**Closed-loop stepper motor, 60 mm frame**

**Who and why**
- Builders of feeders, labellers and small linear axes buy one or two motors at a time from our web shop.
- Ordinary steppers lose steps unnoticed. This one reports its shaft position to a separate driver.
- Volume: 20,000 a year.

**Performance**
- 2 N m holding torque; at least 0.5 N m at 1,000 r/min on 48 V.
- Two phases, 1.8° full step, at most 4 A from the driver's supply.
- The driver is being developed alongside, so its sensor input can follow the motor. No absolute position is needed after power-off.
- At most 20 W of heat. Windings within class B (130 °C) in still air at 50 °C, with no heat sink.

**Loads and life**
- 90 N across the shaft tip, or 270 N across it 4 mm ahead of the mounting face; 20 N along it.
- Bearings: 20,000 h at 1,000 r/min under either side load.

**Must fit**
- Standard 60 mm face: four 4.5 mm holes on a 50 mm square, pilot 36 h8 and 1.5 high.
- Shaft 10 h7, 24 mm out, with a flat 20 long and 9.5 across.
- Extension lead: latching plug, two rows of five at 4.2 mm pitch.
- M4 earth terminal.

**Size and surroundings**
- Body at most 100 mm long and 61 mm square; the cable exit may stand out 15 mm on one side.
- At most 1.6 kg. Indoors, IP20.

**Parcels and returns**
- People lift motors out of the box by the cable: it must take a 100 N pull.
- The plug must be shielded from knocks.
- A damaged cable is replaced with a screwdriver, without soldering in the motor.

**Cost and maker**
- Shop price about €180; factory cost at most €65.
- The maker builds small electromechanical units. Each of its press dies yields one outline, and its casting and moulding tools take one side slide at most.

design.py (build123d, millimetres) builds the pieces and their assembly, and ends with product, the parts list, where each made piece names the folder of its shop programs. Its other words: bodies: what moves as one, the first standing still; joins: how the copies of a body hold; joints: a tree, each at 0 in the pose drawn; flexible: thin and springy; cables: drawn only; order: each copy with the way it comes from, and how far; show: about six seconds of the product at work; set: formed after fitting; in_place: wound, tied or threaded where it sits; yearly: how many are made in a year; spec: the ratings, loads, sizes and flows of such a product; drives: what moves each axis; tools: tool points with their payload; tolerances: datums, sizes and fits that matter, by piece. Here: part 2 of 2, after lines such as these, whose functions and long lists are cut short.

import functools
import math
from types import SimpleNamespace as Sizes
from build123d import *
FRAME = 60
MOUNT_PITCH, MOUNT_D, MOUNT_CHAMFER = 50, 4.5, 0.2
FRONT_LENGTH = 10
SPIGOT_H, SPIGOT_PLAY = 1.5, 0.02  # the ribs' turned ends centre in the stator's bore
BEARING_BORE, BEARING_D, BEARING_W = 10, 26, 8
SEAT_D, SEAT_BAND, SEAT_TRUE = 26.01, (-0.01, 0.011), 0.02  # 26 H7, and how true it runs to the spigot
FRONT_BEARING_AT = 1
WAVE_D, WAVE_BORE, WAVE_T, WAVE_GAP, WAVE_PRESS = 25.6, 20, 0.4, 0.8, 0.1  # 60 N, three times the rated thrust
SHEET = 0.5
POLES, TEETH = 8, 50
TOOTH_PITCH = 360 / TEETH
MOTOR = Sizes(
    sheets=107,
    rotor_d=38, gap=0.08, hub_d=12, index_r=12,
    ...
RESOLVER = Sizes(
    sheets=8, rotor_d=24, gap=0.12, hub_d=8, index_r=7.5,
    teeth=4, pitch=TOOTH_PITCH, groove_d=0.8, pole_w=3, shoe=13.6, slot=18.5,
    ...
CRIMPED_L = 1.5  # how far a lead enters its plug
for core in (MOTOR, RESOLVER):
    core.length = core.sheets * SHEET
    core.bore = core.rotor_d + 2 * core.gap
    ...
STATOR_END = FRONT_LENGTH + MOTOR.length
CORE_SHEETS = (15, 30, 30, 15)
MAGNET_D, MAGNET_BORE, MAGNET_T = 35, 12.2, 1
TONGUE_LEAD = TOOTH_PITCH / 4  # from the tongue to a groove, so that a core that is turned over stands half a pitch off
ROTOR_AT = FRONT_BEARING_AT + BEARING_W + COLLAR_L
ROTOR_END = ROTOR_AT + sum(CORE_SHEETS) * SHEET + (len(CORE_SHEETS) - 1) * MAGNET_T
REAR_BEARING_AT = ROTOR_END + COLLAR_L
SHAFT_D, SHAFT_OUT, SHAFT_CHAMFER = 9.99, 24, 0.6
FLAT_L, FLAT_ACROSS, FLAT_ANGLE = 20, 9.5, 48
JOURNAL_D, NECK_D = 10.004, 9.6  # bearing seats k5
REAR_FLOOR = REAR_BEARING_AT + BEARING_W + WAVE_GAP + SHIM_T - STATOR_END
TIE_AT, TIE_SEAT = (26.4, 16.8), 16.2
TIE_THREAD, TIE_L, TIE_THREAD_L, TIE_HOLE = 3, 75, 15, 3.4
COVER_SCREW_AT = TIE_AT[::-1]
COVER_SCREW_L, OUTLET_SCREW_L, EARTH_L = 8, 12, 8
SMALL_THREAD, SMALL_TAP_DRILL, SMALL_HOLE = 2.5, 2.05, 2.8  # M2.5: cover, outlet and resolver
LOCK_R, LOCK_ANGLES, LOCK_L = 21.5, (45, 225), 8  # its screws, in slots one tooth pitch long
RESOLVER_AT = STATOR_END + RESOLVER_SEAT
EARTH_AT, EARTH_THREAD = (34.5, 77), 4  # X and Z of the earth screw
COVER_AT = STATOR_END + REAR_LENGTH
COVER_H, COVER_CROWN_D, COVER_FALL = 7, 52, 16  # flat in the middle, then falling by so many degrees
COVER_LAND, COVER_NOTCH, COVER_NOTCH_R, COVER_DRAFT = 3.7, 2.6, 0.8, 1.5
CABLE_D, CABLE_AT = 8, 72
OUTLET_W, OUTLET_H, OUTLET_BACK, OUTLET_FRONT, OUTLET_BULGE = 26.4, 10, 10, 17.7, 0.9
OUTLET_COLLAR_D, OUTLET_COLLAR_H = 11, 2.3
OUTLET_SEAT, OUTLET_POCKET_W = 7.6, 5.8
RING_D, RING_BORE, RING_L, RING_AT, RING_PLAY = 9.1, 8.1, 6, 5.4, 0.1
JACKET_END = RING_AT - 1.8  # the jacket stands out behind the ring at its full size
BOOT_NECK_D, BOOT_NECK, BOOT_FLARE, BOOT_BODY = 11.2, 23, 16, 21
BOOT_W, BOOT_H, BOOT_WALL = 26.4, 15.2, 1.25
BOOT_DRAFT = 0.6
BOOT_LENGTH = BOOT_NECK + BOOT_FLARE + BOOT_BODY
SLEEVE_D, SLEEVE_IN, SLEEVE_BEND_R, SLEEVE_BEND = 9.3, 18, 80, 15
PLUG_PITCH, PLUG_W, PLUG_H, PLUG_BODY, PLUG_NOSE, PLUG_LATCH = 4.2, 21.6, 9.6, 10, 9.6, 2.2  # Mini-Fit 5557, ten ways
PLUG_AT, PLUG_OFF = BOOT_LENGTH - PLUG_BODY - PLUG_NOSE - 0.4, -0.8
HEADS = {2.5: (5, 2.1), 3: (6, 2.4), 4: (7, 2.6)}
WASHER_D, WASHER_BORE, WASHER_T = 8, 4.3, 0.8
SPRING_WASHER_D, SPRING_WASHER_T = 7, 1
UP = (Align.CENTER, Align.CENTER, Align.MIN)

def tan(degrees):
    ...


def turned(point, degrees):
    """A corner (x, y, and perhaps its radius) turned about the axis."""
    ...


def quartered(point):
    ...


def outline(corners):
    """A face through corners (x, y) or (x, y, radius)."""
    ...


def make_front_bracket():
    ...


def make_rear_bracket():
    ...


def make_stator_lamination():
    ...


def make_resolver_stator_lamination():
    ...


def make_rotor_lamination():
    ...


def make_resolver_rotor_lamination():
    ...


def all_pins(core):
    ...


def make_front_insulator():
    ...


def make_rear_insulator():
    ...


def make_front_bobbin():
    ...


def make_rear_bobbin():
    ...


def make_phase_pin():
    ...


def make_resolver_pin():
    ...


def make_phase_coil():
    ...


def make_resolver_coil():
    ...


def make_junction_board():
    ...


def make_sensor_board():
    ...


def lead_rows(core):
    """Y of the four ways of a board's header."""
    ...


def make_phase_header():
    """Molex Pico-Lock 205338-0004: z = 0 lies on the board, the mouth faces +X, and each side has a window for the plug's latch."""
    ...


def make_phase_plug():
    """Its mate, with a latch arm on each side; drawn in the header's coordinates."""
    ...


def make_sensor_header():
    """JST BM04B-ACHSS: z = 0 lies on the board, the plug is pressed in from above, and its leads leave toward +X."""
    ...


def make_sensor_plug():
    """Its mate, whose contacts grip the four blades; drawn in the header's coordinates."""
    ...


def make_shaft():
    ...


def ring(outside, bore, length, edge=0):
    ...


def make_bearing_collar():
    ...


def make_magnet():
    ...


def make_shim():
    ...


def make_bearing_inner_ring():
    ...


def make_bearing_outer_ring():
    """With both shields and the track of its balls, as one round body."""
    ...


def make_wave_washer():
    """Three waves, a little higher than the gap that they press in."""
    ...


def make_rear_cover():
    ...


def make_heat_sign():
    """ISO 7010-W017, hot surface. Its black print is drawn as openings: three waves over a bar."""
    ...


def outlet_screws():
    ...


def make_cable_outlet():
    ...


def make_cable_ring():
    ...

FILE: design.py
# ---------------------------------------------------------------- the cable's free end


def boot_section(z, inset):
    """Round at the neck, nearly rectangular at the mouth."""
    def ramp(s, blend=3):
        return 0 if s < -blend else s if s > blend else (s + blend) ** 2 / (4 * blend)

    flare = (ramp(z - BOOT_NECK) - ramp(z - BOOT_NECK - BOOT_FLARE)) / BOOT_FLARE
    grow = z * tan(BOOT_DRAFT) - inset * math.hypot(1, 0.5 * math.sin(math.pi * flare))
    shoulder = (BOOT_NECK + BOOT_FLARE) * tan(BOOT_DRAFT)
    a, b = (BOOT_NECK_D / 2 + flare * ((size - BOOT_NECK_D) / 2 - shoulder) + grow for size in (BOOT_W, BOOT_H))
    power, points = 2 + 4 * flare**2, []
    for k in range(40):
        c, s = math.cos(k * math.pi / 20), math.sin(k * math.pi / 20)
        reach = (abs(c) ** power + abs(s) ** power) ** (-1 / power)
        points.append((a * reach * c, b * reach * s, z))
    return Wire([Edge.make_spline(points, periodic=True, parameters=list(range(41)))])


@functools.cache
def boot_body(inset=0):
    past = 1 if inset else 0
    return Solid.make_loft([boot_section(-past + (BOOT_LENGTH + 2 * past) * k / 24, inset) for k in range(25)])


def make_boot():
    with BuildPart() as boot:
        add(boot_body())
        add(boot_body(BOOT_WALL), mode=Mode.SUBTRACT)
    return boot.part


def make_sleeve():
    with BuildPart() as sleeve:
        add(ring(SLEEVE_D, CABLE_D, SLEEVE_IN))
        revolve(sleeve.faces().sort_by(Axis.Z)[0], Axis((0, -SLEEVE_BEND_R, 0), (-1, 0, 0)), SLEEVE_BEND)
    return sleeve.part


def plug_ways():
    return [((k - 2) * PLUG_PITCH, row * PLUG_PITCH / 2) for k in range(5) for row in (1, -1)]


def make_plug():
    with BuildPart() as plug:
        Box(PLUG_W, PLUG_H, PLUG_BODY, align=UP)
        with BuildSketch(Plane.XY.offset(PLUG_BODY)):
            with Locations(*plug_ways()):
                Rectangle(3.6, 3.6)
            chamfer(vertices().group_by(Axis.X)[0], 0.9)  # the key
            with Locations(*plug_ways()):
                Rectangle(2, 2, mode=Mode.SUBTRACT)
        extrude(amount=PLUG_NOSE)
        with Locations(*plug_ways()):
            Box(3.2, 3.2, 4, align=UP, mode=Mode.SUBTRACT)
        foot, top = PLUG_H / 2, PLUG_H / 2 + PLUG_LATCH
        latch = outline([(foot, 6), (top - 0.9, 6), (top - 0.9, 1), (top, 1), (top, 17), (top - 1.7, 15), (top - 0.9, 15), (top - 0.9, 8), (foot, 8)])
        extrude(Plane.YZ * latch, 1.7, both=True)
    return plug.part


# ---------------------------------------------------------------- fasteners


def pan_screw(d, length):
    head, high = HEADS[d]
    with BuildPart() as screw:
        with BuildSketch(Plane.XZ):
            with BuildLine():
                side = Polyline((0, high), (0, -length), (0.38 * d, -length), (d / 2, 0.12 * d - length), (d / 2, 0), (head / 2, 0), (head / 2, 0.45 * high))
                RadiusArc(side @ 1, (0.36 * head, 0.88 * high), -0.55 * high)
                TangentArc((0, high), (0.36 * head, 0.88 * high), tangent=(1, 0))
            make_face()
        revolve(axis=Axis.Z)
        wing = outline([(-0.33 * head, high), (-0.1 * head, 0.3 * high), (0.1 * head, 0.3 * high), (0.33 * head, high)])
        for plane in (Plane.XZ, Plane.YZ):
            extrude(plane * wing, 0.07 * head, both=True, mode=Mode.SUBTRACT)
    return screw.part


def make_tie_screw():
    return pan_screw(TIE_THREAD, TIE_L)


def make_cover_screw():
    return pan_screw(SMALL_THREAD, COVER_SCREW_L)


def make_resolver_screw():
    return pan_screw(SMALL_THREAD, LOCK_L)


def make_outlet_screw():
    return pan_screw(SMALL_THREAD, OUTLET_SCREW_L)


def make_earth_screw():
    return pan_screw(EARTH_THREAD, EARTH_L)


def make_earth_washer():
    return ring(WASHER_D, WASHER_BORE, WASHER_T)


def make_spring_washer():
    with BuildPart() as washer:
        add(ring(SPRING_WASHER_D, EARTH_THREAD + 0.1, SPRING_WASHER_T, 0.15))
        Box(SPRING_WASHER_D, 0.4, SPRING_WASHER_T, align=(Align.MIN, Align.CENTER, Align.MIN), mode=Mode.SUBTRACT)
    return washer.part


# ---------------------------------------------------------------- assembly

AXIS = Plane(origin=(0, 0, FRAME / 2), x_dir=(-1, 0, 0), z_dir=(0, 1, 0)).location
OUTLET = AXIS * Plane(origin=(FRAME / 2, 0, CABLE_AT), x_dir=(0, 0, -1), z_dir=(1, 0, 0)).location
EARTH = AXIS * Location((EARTH_AT[0], OUTLET_W / 2, EARTH_AT[1]), (-90, 0, 0))
CABLE_END = Pos(-33.8, 82.5, 6.9) * Rot(0, 0, -3) * Rot(11, 0, 0) * Rot(-90, 0, 0)
SLEEVE, BOOT = CABLE_END * Rot(0, 0, 45), CABLE_END * Rot(0, 0, 57)
SLEEVE_MOUTH = SLEEVE * Pos(0, -SLEEVE_BEND_R, 0) * Rot(-SLEEVE_BEND, 0, 0) * Pos(0, SLEEVE_BEND_R, 0)
PLUG = BOOT * Pos(0, PLUG_OFF, PLUG_AT)


def at(z, angle=0, x=0, y=0, flipped=False):
    """A place on the motor, by its station from the flange face."""
    return AXIS * Pos(x, y, z) * Rot(0, 0, angle) * Rot(180 * flipped, 0, 0)


def rotor_stack():
    """The rotor from front to rear: (piece, place). The south cores are turned over about their tongues."""
    layers, z = [], ROTOR_AT
    for k, sheets in enumerate(CORE_SHEETS):
        if k:
            layers.append(("Magnet", at(z)))
            z += MAGNET_T
        layers += [("Rotor lamination", at(z + (n + k % 2) * SHEET, FLAT_ANGLE, flipped=k % 2)) for n in range(sheets)]
        z += sheets * SHEET
    return layers


RESOLVER_END = RESOLVER_AT + RESOLVER.length
BEARINGS_AT = (FRONT_BEARING_AT, REAR_BEARING_AT)
PHASE_HEADER_Z, SENSOR_HEADER_Z = STATOR_END + MOTOR.board_at + MOTOR.board_t, RESOLVER_END + RESOLVER.board_at + RESOLVER.board_t
PHASE_HEADER, SENSOR_HEADER = at(PHASE_HEADER_Z, x=MOTOR.header_at), at(SENSOR_HEADER_Z, x=RESOLVER.header_at)

if __name__ == "__main__":
    stator_sheet, rotor_sheet, magnet = make_stator_lamination(), make_rotor_lamination(), make_magnet()
    resolver_sheet, resolver_disc = make_resolver_stator_lamination(), make_resolver_rotor_lamination()
    phase_coil, resolver_coil, phase_pin, resolver_pin = make_phase_coil(), make_resolver_coil(), make_phase_pin(), make_resolver_pin()
    inner_ring, outer_ring = make_bearing_inner_ring(), make_bearing_outer_ring()
    tie_screw, cover_screw, resolver_screw, outlet_screw = make_tie_screw(), make_cover_screw(), make_resolver_screw(), make_outlet_screw()
    assembly = Compound(children=[
        at(0) * make_front_bracket(),  # Front bracket-1
        *[at(FRONT_LENGTH + k * SHEET) * stator_sheet for k in range(MOTOR.sheets)],  # Stator lamination
        at(FRONT_LENGTH, flipped=True) * make_front_insulator(),  # Front insulator-1
        at(STATOR_END) * make_rear_insulator(),  # Rear insulator-1
        *[at(FRONT_LENGTH, 360 / POLES * k) * phase_coil for k in range(POLES)],  # Phase coil
        *[at(STATOR_END + MOTOR.pin_foot, 0, x, y) * phase_pin for x, y in all_pins(MOTOR)],  # Phase pin
        at(STATOR_END + MOTOR.board_at) * make_junction_board(),  # Junction board-1
        PHASE_HEADER * make_phase_header(),  # Phase header-1
        PHASE_HEADER * make_phase_plug(),  # Phase plug-1
        at(0, FLAT_ANGLE) * make_shaft(),  # Shaft-1
        *[place * rotor_sheet for piece, place in rotor_stack() if piece != "Magnet"],  # Rotor lamination
        *[place * magnet for piece, place in rotor_stack() if piece == "Magnet"],  # Magnet
        at(ROTOR_END) * make_bearing_collar(),  # Bearing collar-1
        *[at(z) * inner_ring for z in BEARINGS_AT],  # Bearing inner ring
        *[at(z) * outer_ring for z in BEARINGS_AT],  # Bearing outer ring
        at(REAR_BEARING_AT + BEARING_W) * make_wave_washer(),  # Wave washer-1
        at(REAR_BEARING_AT + BEARING_W + WAVE_GAP) * make_shim(),  # Shim-1
        at(STATOR_END) * make_rear_bracket(),  # Rear bracket-1
        *[at(STATOR_END + TIE_SEAT, 0, x, y) * tie_screw for x, y in quartered(TIE_AT)],  # Tie screw
        *[at(RESOLVER_AT + k * SHEET) * resolver_disc for k in range(RESOLVER.sheets)],  # Resolver rotor lamination
        *[at(RESOLVER_AT + k * SHEET) * resolver_sheet for k in range(RESOLVER.sheets)],  # Resolver stator lamination
        at(RESOLVER_AT, flipped=True) * make_front_bobbin(),  # Front bobbin-1
        at(RESOLVER_END) * make_rear_bobbin(),  # Rear bobbin-1
        *[at(RESOLVER_AT, 360 / POLES * k) * resolver_coil for k in range(POLES)],  # Resolver coil
        *[at(RESOLVER_END + RESOLVER.pin_foot, 0, x, y) * resolver_pin for x, y in all_pins(RESOLVER)],  # Resolver pin
        at(RESOLVER_END + RESOLVER.board_at) * make_sensor_board(),  # Sensor board-1
        SENSOR_HEADER * make_sensor_header(),  # Sensor header-1
        SENSOR_HEADER * make_sensor_plug(),  # Sensor plug-1
        *[at(RESOLVER_END, 0, *turned((LOCK_R, 0), a)) * resolver_screw for a in LOCK_ANGLES],  # Resolver screw
        at(COVER_AT) * make_rear_cover(),  # Rear cover-1
        at(COVER_AT + COVER_H) * make_heat_sign(),  # Heat sign-1
        *[at(COVER_AT + COVER_LAND, 0, x, y) * cover_screw for x, y in quartered(COVER_SCREW_AT)],  # Cover screw
        OUTLET * Pos(0, 0, RING_AT) * make_cable_ring(),  # Cable ring-1
        OUTLET * make_cable_outlet(),  # Cable outlet-1
        *[OUTLET * Pos(x, y, OUTLET_SEAT) * Rot(0, 0, 30) * outlet_screw for x, y in outlet_screws()],  # Outlet screw
        EARTH * make_earth_washer(),  # Earth washer-1
        EARTH * Pos(0, 0, WASHER_T) * make_spring_washer(),  # Spring washer-1
        EARTH * Pos(0, 0, WASHER_T + SPRING_WASHER_T) * make_earth_screw(),  # Earth screw-1
        SLEEVE * make_sleeve(),  # Sleeve-1
        BOOT * make_boot(),  # Boot-1
        PLUG * make_plug(),  # Plug-1
    ])


def copies(piece, count):
    return [f"{piece}-{k + 1}" for k in range(count)]


def way(place, point, direction):
    """A cable's point and direction, given at a place on the fixed body."""
    start = (place * Pos(*point)).position
    return ["stator", tuple(start), tuple((place * Pos(*point) * Pos(*direction)).position - start)]


def stacked(names, start=(0, 1, 0), travel=5):
    return [{"put": [name], "from": start, "travel": travel} for name in names]


def pack(name, sheets):
    return {"group": name, "steps": [{"put": sheets[:1]}, *stacked(sheets[1:])]}


def terminated(terminals, windings, insulation, plate):
    """Each pin is pressed into the insulator, and soldered to its coil and to the board."""
    return [join for k, pin in enumerate(terminals) for join in ([pin, insulation, "press"], [pin, windings[k // 2], "solder"], [pin, plate, "solder"])]


def bonded(names):
    return [[a, b, "glue"] for a, b in zip(names, names[1:])]


def centred(face, floor, way):
    """The limits of a bracket's spigot and bearing seat. way: toward the stator."""
    return {"features": [{"at": [(MOTOR.bore - SPIGOT_PLAY) / 2, 0, face + way * SPIGOT_H / 2], "size": "js7"},
                         {"at": [SEAT_D / 2, 0, (face + floor) / 2], "size": SEAT_BAND, "position": SEAT_TRUE}]}


stator_sheets, phase_coils = copies("Stator lamination", MOTOR.sheets), copies("Phase coil", POLES)
resolver_sheets, resolver_coils = copies("Resolver stator lamination", RESOLVER.sheets), copies("Resolver coil", POLES)
resolver_discs = copies("Resolver rotor lamination", RESOLVER.sheets)
phase_pins, resolver_pins = copies("Phase pin", 2 * POLES), copies("Resolver pin", 2 * POLES)
kinds = [piece for piece, place in rotor_stack()]
rotor_layers = [f"{piece}-{kinds[:k + 1].count(piece)}" for k, piece in enumerate(kinds)]
rotor_sheets = copies("Rotor lamination", sum(CORE_SHEETS))
cores = [rotor_sheets[sum(CORE_SHEETS[:k]):sum(CORE_SHEETS[:k + 1])] for k in range(len(CORE_SHEETS))]
REAR, FRONT, SIDE, ABOVE, BELOW = (0, 1, 0), (0, -1, 0), (-1, 0, 0), (0, 0, 1), (0, 0, -1)
ALONG_BOOT = way(BOOT, (0, 0, 0), (0, 0, 1))[2]

LOOP = [(-48, 72, 29), (-61, 73, 25), (-76, 71.5, 22), (-92.5, 66.5, 20), (-108.5, 58.5, 19), (-121, 47.5, 19), (-130.5, 32.5, 19), (-134.5, 17, 18),
        (-133.5, 1, 17), (-127.5, -13, 16), (-118, -23.5, 15), (-106.5, -30.5, 14), (-92.5, -33.5, 12), (-76, -31.5, 8), (-61, -24, 5),
        (-48.5, -13, 4), (-41.5, -3.5, 4), (-35.5, 9, 4), (-32.5, 21.5, 4), (-31, 42, 4), (-32, 61.5, 4.5)]
jacket = [way(OUTLET, (0, 0, JACKET_END), (0, 0, 1)), way(OUTLET, (0, 0, OUTLET_H + OUTLET_COLLAR_H + 1), (0, 0, 1)),
          *[["stator", p, tuple((Vector(b) - Vector(a)).normalized())] for a, p, b in zip(LOOP, LOOP[1:], LOOP[2:])],
          way(SLEEVE_MOUTH, (0, 0, 0), (0, 0, 1)), way(SLEEVE, (0, 0, 0), (0, 0, 1)), way(SLEEVE, (0, 0, SLEEVE_IN), (0, 0, 1))]

# The cores fan out of the jacket: to the two plugs in the motor, and to the contacts of the plug in the boot
PHASE_COLOURS, SENSOR_COLOURS = ("black", "green", "blue", "red"), ("white", "yellow", "grey", "orange")
DRAIN_COLOUR = "brown"  # the sensor cores' screen is earthed at the driver only
# Each phase lead lies in a loop of 40 under the outlet's hood, two to a side: no pull reaches the plug, and it is put in with the outlet held 25 off
CORES_AT = FRAME / 2 + JACKET_END
PHASE_LOOPS = (
    [(CORES_AT, 0.6, 69.6), (31.2, 0.6, 67.5), (30.7, 0.7, 63.9), (31.2, 1.4, 58.7), (32.3, 5.6, 56.7), (33, 9.4, 59.9), (33.1, 8.2, 64.9), (33.4, 4.8, 67.6), (32.2, 2.1, 70.7)],
    [(CORES_AT, 0.6, 71.1), (30.8, 1.5, 68.5), (30.7, 2.1, 64.3), (30.8, 2.8, 58.8), (31.2, 7.1, 56.6), (32.7, 10.7, 59.4), (34.3, 9.4, 64.5), (34.6, 5.4, 67.9), (32.3, 3.8, 71)])
SENSOR_LOOP = [(CORES_AT, 73.6), (32, 75), (31.5, 79.5), (27, 82), (26, 86), (24, 87.5)]  # X and Z: side by side in an S through the bracket's window


def inner_lead(core, colour, points, header, y):
    """From the jacket's end through its points into the crimp contact of a plug."""
    entry = (core.header_at + core.plug_back, y, header + core.header_h / 2)
    run = [way(AXIS, p, (Vector(b) - Vector(a)).normalized()) for a, p, b in zip(points, points[1:], [*points[2:], entry])]
    splay = Vector(-1, 0, math.copysign(0.3, points[0][2] - CABLE_AT)).normalized()
    crimp = (entry[0] - CRIMPED_L, *entry[1:])
    return {"d": core.lead_d, "finish": f"{colour} plastic", "through": [way(AXIS, points[0], splay), *run, *[way(AXIS, p, (-1, 0, 0)) for p in (entry, crimp)]]}


leads = [inner_lead(MOTOR, colour, [(x, math.copysign(side, y), z) for x, side, z in PHASE_LOOPS[abs(y) > MOTOR.lead_pitch]], PHASE_HEADER_Z, y)
         for colour, y in zip(PHASE_COLOURS, lead_rows(MOTOR))]
leads += [inner_lead(RESOLVER, colour, [(x, y, z) for x, z in SENSOR_LOOP], SENSOR_HEADER_Z, y) for colour, y in zip(SENSOR_COLOURS, lead_rows(RESOLVER))]
for core, colours, contacts in ((MOTOR, PHASE_COLOURS, plug_ways()[:4]), (RESOLVER, (DRAIN_COLOUR, *SENSOR_COLOURS), plug_ways()[5:])):
    for colour, (x, y) in zip(colours, contacts):
        leads.append({"d": core.lead_d, "finish": f"{colour} plastic", "through": [
            way(BOOT, (x / 3, y / 2, SLEEVE_IN), (0, 0, 1)), way(PLUG, (x, y, 0), (0, 0, 1)), way(PLUG, (x, y, 4), (0, 0, 1))]})

product = {
    "name": "Closed-loop stepper motor, 60 mm frame",
    "yearly": 20000,
    "pieces": {
        "Front bracket": {"folder": "front_bracket", "material": "aluminium A380", "finish": "aluminium"},  # bright face and pilot, grey sides
        "Rear bracket": {"folder": "rear_bracket", "material": "aluminium A380", "finish": "#8e938b paint"},
        # Honing, grinding and the stator's outside paint are done on the bonded stacks, not on single sheets
        # Each kind of sheet has a die of its own, where one die would blank the rotor's from the stator's centre
        "Stator lamination": {"folder": "stator_lamination", "material": "electrical steel M400-50A", "finish": "#26292d paint"},
        "Rotor lamination": {"folder": "rotor_lamination", "material": "electrical steel M400-50A", "finish": "steel"},
        "Resolver stator lamination": {"folder": "resolver_stator_lamination", "material": "electrical steel M400-50A", "finish": "steel"},
        "Resolver rotor lamination": {"folder": "resolver_rotor_lamination", "material": "electrical steel M400-50A", "finish": "steel"},
        "Front insulator": {"folder": "front_insulator", "material": "PA6 V0", "finish": "white plastic"},
        "Rear insulator": {"folder": "rear_insulator", "material": "PA6 V0", "finish": "white plastic", "set": True},
        "Front bobbin": {"folder": "front_bobbin", "material": "PA6 V0", "finish": "white plastic"},
        "Rear bobbin": {"folder": "rear_bobbin", "material": "PA6 V0", "finish": "white plastic", "set": True},
        "Junction board": {"folder": "junction_board", "material": "FR4", "finish": "green"},
        "Sensor board": {"folder": "sensor_board", "material": "FR4", "finish": "green"},
        "Shaft": {"folder": "shaft", "material": "stainless steel 303", "finish": "stainless steel"},
        "Bearing collar": {"folder": "bearing_collar", "material": "PBT-GF30", "finish": "black plastic"},
        "Rear cover": {"folder": "rear_cover", "material": "PBT-GF30 V0", "finish": "#202226 plastic"},
        "Cable outlet": {"folder": "cable_outlet", "material": "PBT-GF30 V0", "finish": "#202226 plastic"},
        "Cable ring": {"folder": "cable_ring", "material": "brass C260", "finish": "brass", "set": True},
        "Boot": {"folder": "boot", "material": "TPE", "finish": "#0c0c10 plastic"},
        # Only the wire is bought. Its ends are dip-soldered on their pins, and the wound stators are varnished and baked; each coil is one bundle
        "Phase coil": {"bought": "enamelled copper wire 0.71 mm class B, 30 turns, 0.19 ohm, 3.7 A", "material": "copper", "finish": "copper", "grams": 15},
        "Resolver coil": {"bought": "enamelled copper wire 0.07 mm class B, 300 turns, 35 ohm", "material": "copper", "finish": "copper", "grams": 0.3},
        "Phase pin": {"bought": "tinned bobbin terminal pin 1 x 7", "material": "phosphor bronze", "finish": "tin", "grams": 0.05},
        "Resolver pin": {"bought": "tinned bobbin terminal pin 0.6 x 3.8", "material": "phosphor bronze", "finish": "tin", "grams": 0.01},
        "Phase header": {"bought": "Molex Pico-Lock 205338-0004 header, 4 ways, 2 mm pitch, 5 A", "material": "PA6", "finish": "black plastic", "grams": 0.3},
        "Phase plug": {"bought": "Molex Pico-Lock 205341 latching plug, 4 ways, with crimp contacts 5 A", "material": "PA6", "finish": "black plastic", "grams": 0.3},
        "Sensor header": {"bought": "JST BM04B-ACHSS header, 4 ways, 1.2 mm pitch, 1.5 A", "material": "PA6", "finish": "white plastic", "grams": 0.05},
        "Sensor plug": {"bought": "JST ACHR-04V plug, 4 ways, with crimp contacts 1.5 A", "material": "PA6", "finish": "white plastic", "grams": 0.06},
        "Magnet": {"bought": "NdFeB ring magnet N42SH 35 x 12.2 x 1, axial, delivered unmagnetised", "material": "neodymium", "finish": "nickel", "grams": 6.3},
        "Bearing inner ring": {"bought": "ball bearing 6000-2Z/C3, 10 x 26 x 8", "material": "bearing steel 100Cr6", "finish": "steel", "grams": 6},
        "Bearing outer ring": {"bought": "ball bearing 6000-2Z/C3, 10 x 26 x 8", "material": "bearing steel 100Cr6", "finish": "steel", "grams": 13},
        "Wave washer": {"bought": "bearing preload wave washer 25.6 x 20 x 0.4, free height 1.25, 60 N at 0.8", "material": "spring steel", "finish": "blackened steel", "grams": 0.6, "flexible": True},
        "Shim": {"bought": "DIN 988 shim ring 19 x 26 x 1", "material": "steel", "finish": "steel", "grams": 1.9},
        "Tie screw": {"bought": f"DIN 7985 pan head screw M3x{TIE_L}, length js14 (0.37 each way), with locking patch", "material": "steel", "finish": "yellow zinc steel", "grams": 4,
                      "threads": [{"male": True, "d": TIE_THREAD, "pitch": 0.5, "from": [0, 0, TIE_THREAD_L - TIE_L], "to": [0, 0, -TIE_L]}]},
        "Cover screw": {"bought": f"ISO7045 M2.5x{COVER_SCREW_L} with locking patch", "material": "steel", "finish": "nickel"},
        "Resolver screw": {"bought": f"ISO7045 M2.5x{LOCK_L} with locking patch", "material": "steel", "finish": "nickel"},
        "Outlet screw": {"bought": f"ISO7045 M2.5x{OUTLET_SCREW_L} with locking patch", "material": "steel", "finish": "nickel"},
        "Earth screw": {"bought": f"JIS B1111 pan head screw M4x{EARTH_L}", "material": "steel", "finish": "nickel", "grams": 1.4,
                        "threads": [{"male": True, "d": EARTH_THREAD, "pitch": 0.7, "from": [0, 0, 0], "to": [0, 0, -EARTH_L]}]},
        "Earth washer": {"bought": "JIS B1256 small washer M4, captive on its screw", "material": "steel", "finish": "nickel", "grams": 0.2},
        "Spring washer": {"bought": "JIS B1251 spring washer M4, captive on its screw", "material": "spring steel", "finish": "nickel", "grams": 0.2},
        "Sleeve": {"bought": "heat-shrink sleeve 12/6, shrunk on the jacket", "material": "polyolefin", "finish": "black rubber", "grams": 0.6},
        "Heat sign": {"bought": "ISO 7010-W017 hot-surface sign, 25 a side, printed aluminium foil, self-adhesive, for 150 C", "material": "aluminium", "finish": "#f9a800 paint", "grams": 0.1},
        "Plug": {"bought": "Mini-Fit 5557 plug, 10 ways, 4.2 mm pitch, with crimp contacts 9 A", "material": "PA6", "finish": "white plastic", "grams": 4},
    },
    "bodies": {
        "stator": [],
        "rotor": ["Shaft-1", *rotor_layers, "Bearing collar-1", *copies("Bearing inner ring", 2), *resolver_discs],
    },

    "joins": [
        # The sheets hold together by their baked bonding varnish; adhesive holds the magnets, and the keyed cores on their seat.
        *bonded(stator_sheets), *bonded(resolver_sheets), *bonded(rotor_layers), *bonded(resolver_discs),
        *[[sheet, "Shaft-1", "glue"] for sheet in rotor_sheets],
        *[[part, "Shaft-1", "press"] for part in resolver_discs[1:] + copies("Bearing inner ring", 2)],
        # The liners are only a light push fit: it is the winding that holds both halves on the stack
        ["Front insulator-1", stator_sheets[0], "press"], ["Rear insulator-1", stator_sheets[-1], "press"],
        ["Front bobbin-1", resolver_sheets[0], "press"], ["Rear bobbin-1", resolver_sheets[-1], "press"],
        *[[winding, half, "tie"] for winding in phase_coils for half in ("Front insulator-1", "Rear insulator-1")],
        *[[winding, half, "tie"] for winding in resolver_coils for half in ("Front bobbin-1", "Rear bobbin-1")],
        *terminated(phase_pins, phase_coils, "Rear insulator-1", "Junction board-1"),
        *terminated(resolver_pins, resolver_coils, "Rear bobbin-1", "Sensor board-1"),
        ["Phase header-1", "Junction board-1", "solder"], ["Sensor header-1", "Sensor board-1", "solder"],
        ["Phase plug-1", "Phase header-1", "snap"], ["Sensor plug-1", "Sensor header-1", "press"],
        ["Rear insulator-1", "Junction board-1", "stake"], ["Rear bobbin-1", "Sensor board-1", "stake"],
        ["Cable ring-1", "Cable outlet-1", "glue"], ["Boot-1", "Sleeve-1", "press"],
        ["Heat sign-1", "Rear cover-1", "glue"],
    ],
    "joints": [{"name": "shaft", "type": "hinge", "on": "stator", "moves": "rotor", "at": [0, 0, FRAME / 2], "axis": FRONT}],
    # Direct drive, 200 full steps a turn. 111 ampere-turns a pole hold 2 N m; at 48 V that lasts to 300 r/min and falls to 0.7 N m at 1,000.
    "drives": [{"joint": "shaft", "by": ["Stator lamination-54", "Rotor lamination-45"], "rated": 2, "peak": 2, "speed": 6000, "brake": False}],
    "tools": [{"on": "Shaft-1", "at": [0, -SHAFT_OUT, FRAME / 2], "payload_kg": 9}],  # the rated 90 N across the shaft's tip
    # Supply: the separate driver takes 24 or 48 V DC, 4 A, and is reached by the plug; the machine's stop button cuts that supply.
    # Phases A and B: the driver's two bridges, 48 V chopped to 3.7 A peak, at rest as in motion, by 9 A contacts, four AWG 22 cores and the 5 A phase plug to the junction board.
    # Resolver: the driver's exciter, 5 V AC and under 70 mA, and its sine and cosine inputs, by four screened AWG 28 cores and the sensor plug to the sensor board.
    # Protective earth: the machine's own wire under the M4 screw, on the rear bracket's lug. There is no brake and no fan.
    "cables": [{"d": CABLE_D, "finish": "black rubber", "through": jacket}, *leads],
    "order": [
        *[{"group": name, "steps": [{"put": [f"{plate}-1"]}, *stacked([f"{header}-1"])]}
          for name, plate, header in (("junction", "Junction board", "Phase header"), ("sensor", "Sensor board", "Sensor header"))],
        {"group": "wound stator", "steps": [
            {"put": stator_sheets[:1]}, *stacked(stator_sheets[1:]),
            *stacked(["Front insulator-1"], FRONT, 30), *stacked(["Rear insulator-1"], REAR, 30), {"put": phase_pins, "from": REAR, "travel": 10},
            {"put": phase_coils, "in_place": "wound"}, *stacked(["@junction"])]},
        *[pack(f"core {k + 1}", sheets) for k, sheets in enumerate(cores)],
        # A comb in the grooves takes up the tongues' play while the adhesive cures. The rotor is then ground between centres and washed,
        # and only then magnetised, in a fixture of three coils of which the middle one is reversed.
        {"group": "rotor", "steps": [
            {"put": ["Shaft-1"]}, *stacked(["@core 1", "Magnet-1", "@core 2", "Magnet-2", "@core 3", "Magnet-3", "@core 4"], REAR, 75),
            *stacked(["Bearing collar-1"], REAR, 25),
            {"put": ["Bearing inner ring-1", "Bearing outer ring-1"], "from": FRONT, "travel": 40},
            {"put": ["Bearing inner ring-2", "Bearing outer ring-2"], "from": REAR, "travel": 25}]},
        {"group": "resolver", "steps": [
            {"put": resolver_sheets[:1]}, *stacked(resolver_sheets[1:]),
            *stacked(["Front bobbin-1"], FRONT), *stacked(["Rear bobbin-1"]), {"put": resolver_pins, "from": REAR, "travel": 6},
            {"put": resolver_coils, "in_place": "wound"}, *stacked(["@sensor"])]},
        # The bonded pack is finished before it goes on: its bore is ground, and its teeth on a mandrel in that bore.
        pack("resolver rotor", resolver_discs),
        # The motor is built on its rotor. Once the front bracket is slid over its bearing, the nest grips the output end with the tip on an anvil,
        # and a rest holds the flange up.
        # The rotor is wrapped in 0.05 film; the stator comes down over it on two guide pins in its tie holes, and the film is drawn out.
        {"put": ["@rotor"]},
        *stacked(["Front bracket-1"], FRONT, 45), *stacked(["@wound stator"], REAR, 90),
        {"group": "rear end", "steps": [{"put": ["Rear bracket-1"]}, *stacked(["Shim-1", "Wave washer-1"], FRONT, 15)]},
        *stacked(["@rear end"], REAR, 30),
        {"put": copies("Tie screw", 4), "from": REAR, "travel": 85},
        # The flange's rest is lowered while the resolver's rotor is pressed on, so the force goes down the shaft to the anvil and through neither bearing.
        *stacked(["@resolver rotor", "@resolver"], REAR, 15),
        {"put": copies("Resolver screw", 2), "from": REAR, "travel": 15},
        # The cable comes with ring, outlet and both plugs on it. The outlet is held off while the phase plug goes in, and the sensor plug lies in its window.
        {"group": "outlet", "steps": [{"put": ["Cable outlet-1"]}, *stacked(["Cable ring-1"], (1, 0, 0), 15)]},
        *stacked(["Phase plug-1"], SIDE, 10), *stacked(["@outlet"], SIDE, 20),
        {"put": copies("Outlet screw", 2), "from": SIDE, "travel": 20},
        *stacked(["Sensor plug-1"], REAR, 2), *stacked(["Rear cover-1"], REAR, 15),
        {"put": copies("Cover screw", 4), "from": REAR, "travel": 15},
        *stacked(["Heat sign-1"], REAR, 15),
        {"group": "earth screw", "steps": [{"put": ["Earth screw-1"]}, *stacked(["Spring washer-1", "Earth washer-1"], BELOW, 12)]},
        *stacked(["@earth screw"], ABOVE, 25),
        # The sleeve is shrunk on the cable and the plug crimped to its cores; the cable alone carries these three
        {"group": "cable end", "steps": [{"put": ["Sleeve-1"]}, *stacked(["Boot-1", "Plug-1"], ALONG_BOOT, 30)]},
        *stacked(["@cable end"], SIDE, 30),
    ],
    # The fits that set the air gap and keep the rotor centred in it
    "tolerances": {
        "Front bracket": centred(FRONT_LENGTH, FRONT_BEARING_AT, 1),
        "Rear bracket": centred(0, REAR_FLOOR, -1),
        "Stator lamination": {"features": [{"at": [*turned((MOTOR.bore / 2, 0), MOTOR.pitch / 2), SHEET / 2], "size": "JS6"}]},
        "Rotor lamination": {"features": [{"at": [*turned((MOTOR.rotor_d / 2, 0), TONGUE_LEAD + TOOTH_PITCH / 2), SHEET / 2], "size": "js6"}]},
        "Shaft": {"features": [{"at": [-JOURNAL_D / 2, 0, z + BEARING_W / 2], "size": "js5"} for z in BEARINGS_AT]},
    },
    "show": [{"move": {"shaft": angle}, "seconds": seconds} for angle, seconds in ((90, 0.7), (180, 0.7), (270, 0.7), (360, 0.7), (1080, 1.6), (0, 1.8))],
    "spec": {
        "grams": 1400, "volts": 48, "watts": 20, "ip": 20,
        "mates": [["Front bracket-1", f"holes {MOUNT_PITCH}"]],
        "loads": [{"joint": "shaft", "newton_metres": 2},
                  {"on": "Shaft-1", "newtons": 90, "way": BELOW, "at": [0, -SHAFT_OUT, FRAME / 2]},
                  {"on": "Shaft-1", "newtons": 270, "way": BELOW, "at": [0, FLAT_L - SHAFT_OUT, FRAME / 2]},
                  {"on": "Shaft-1", "newtons": 20, "way": REAR, "at": [0, -SHAFT_OUT, FRAME / 2]},
                  {"on": "Cable ring-1", "newtons": 100, "way": SIDE, "at": [-FRAME / 2 - RING_AT, CABLE_AT, FRAME / 2]}],
    },
}
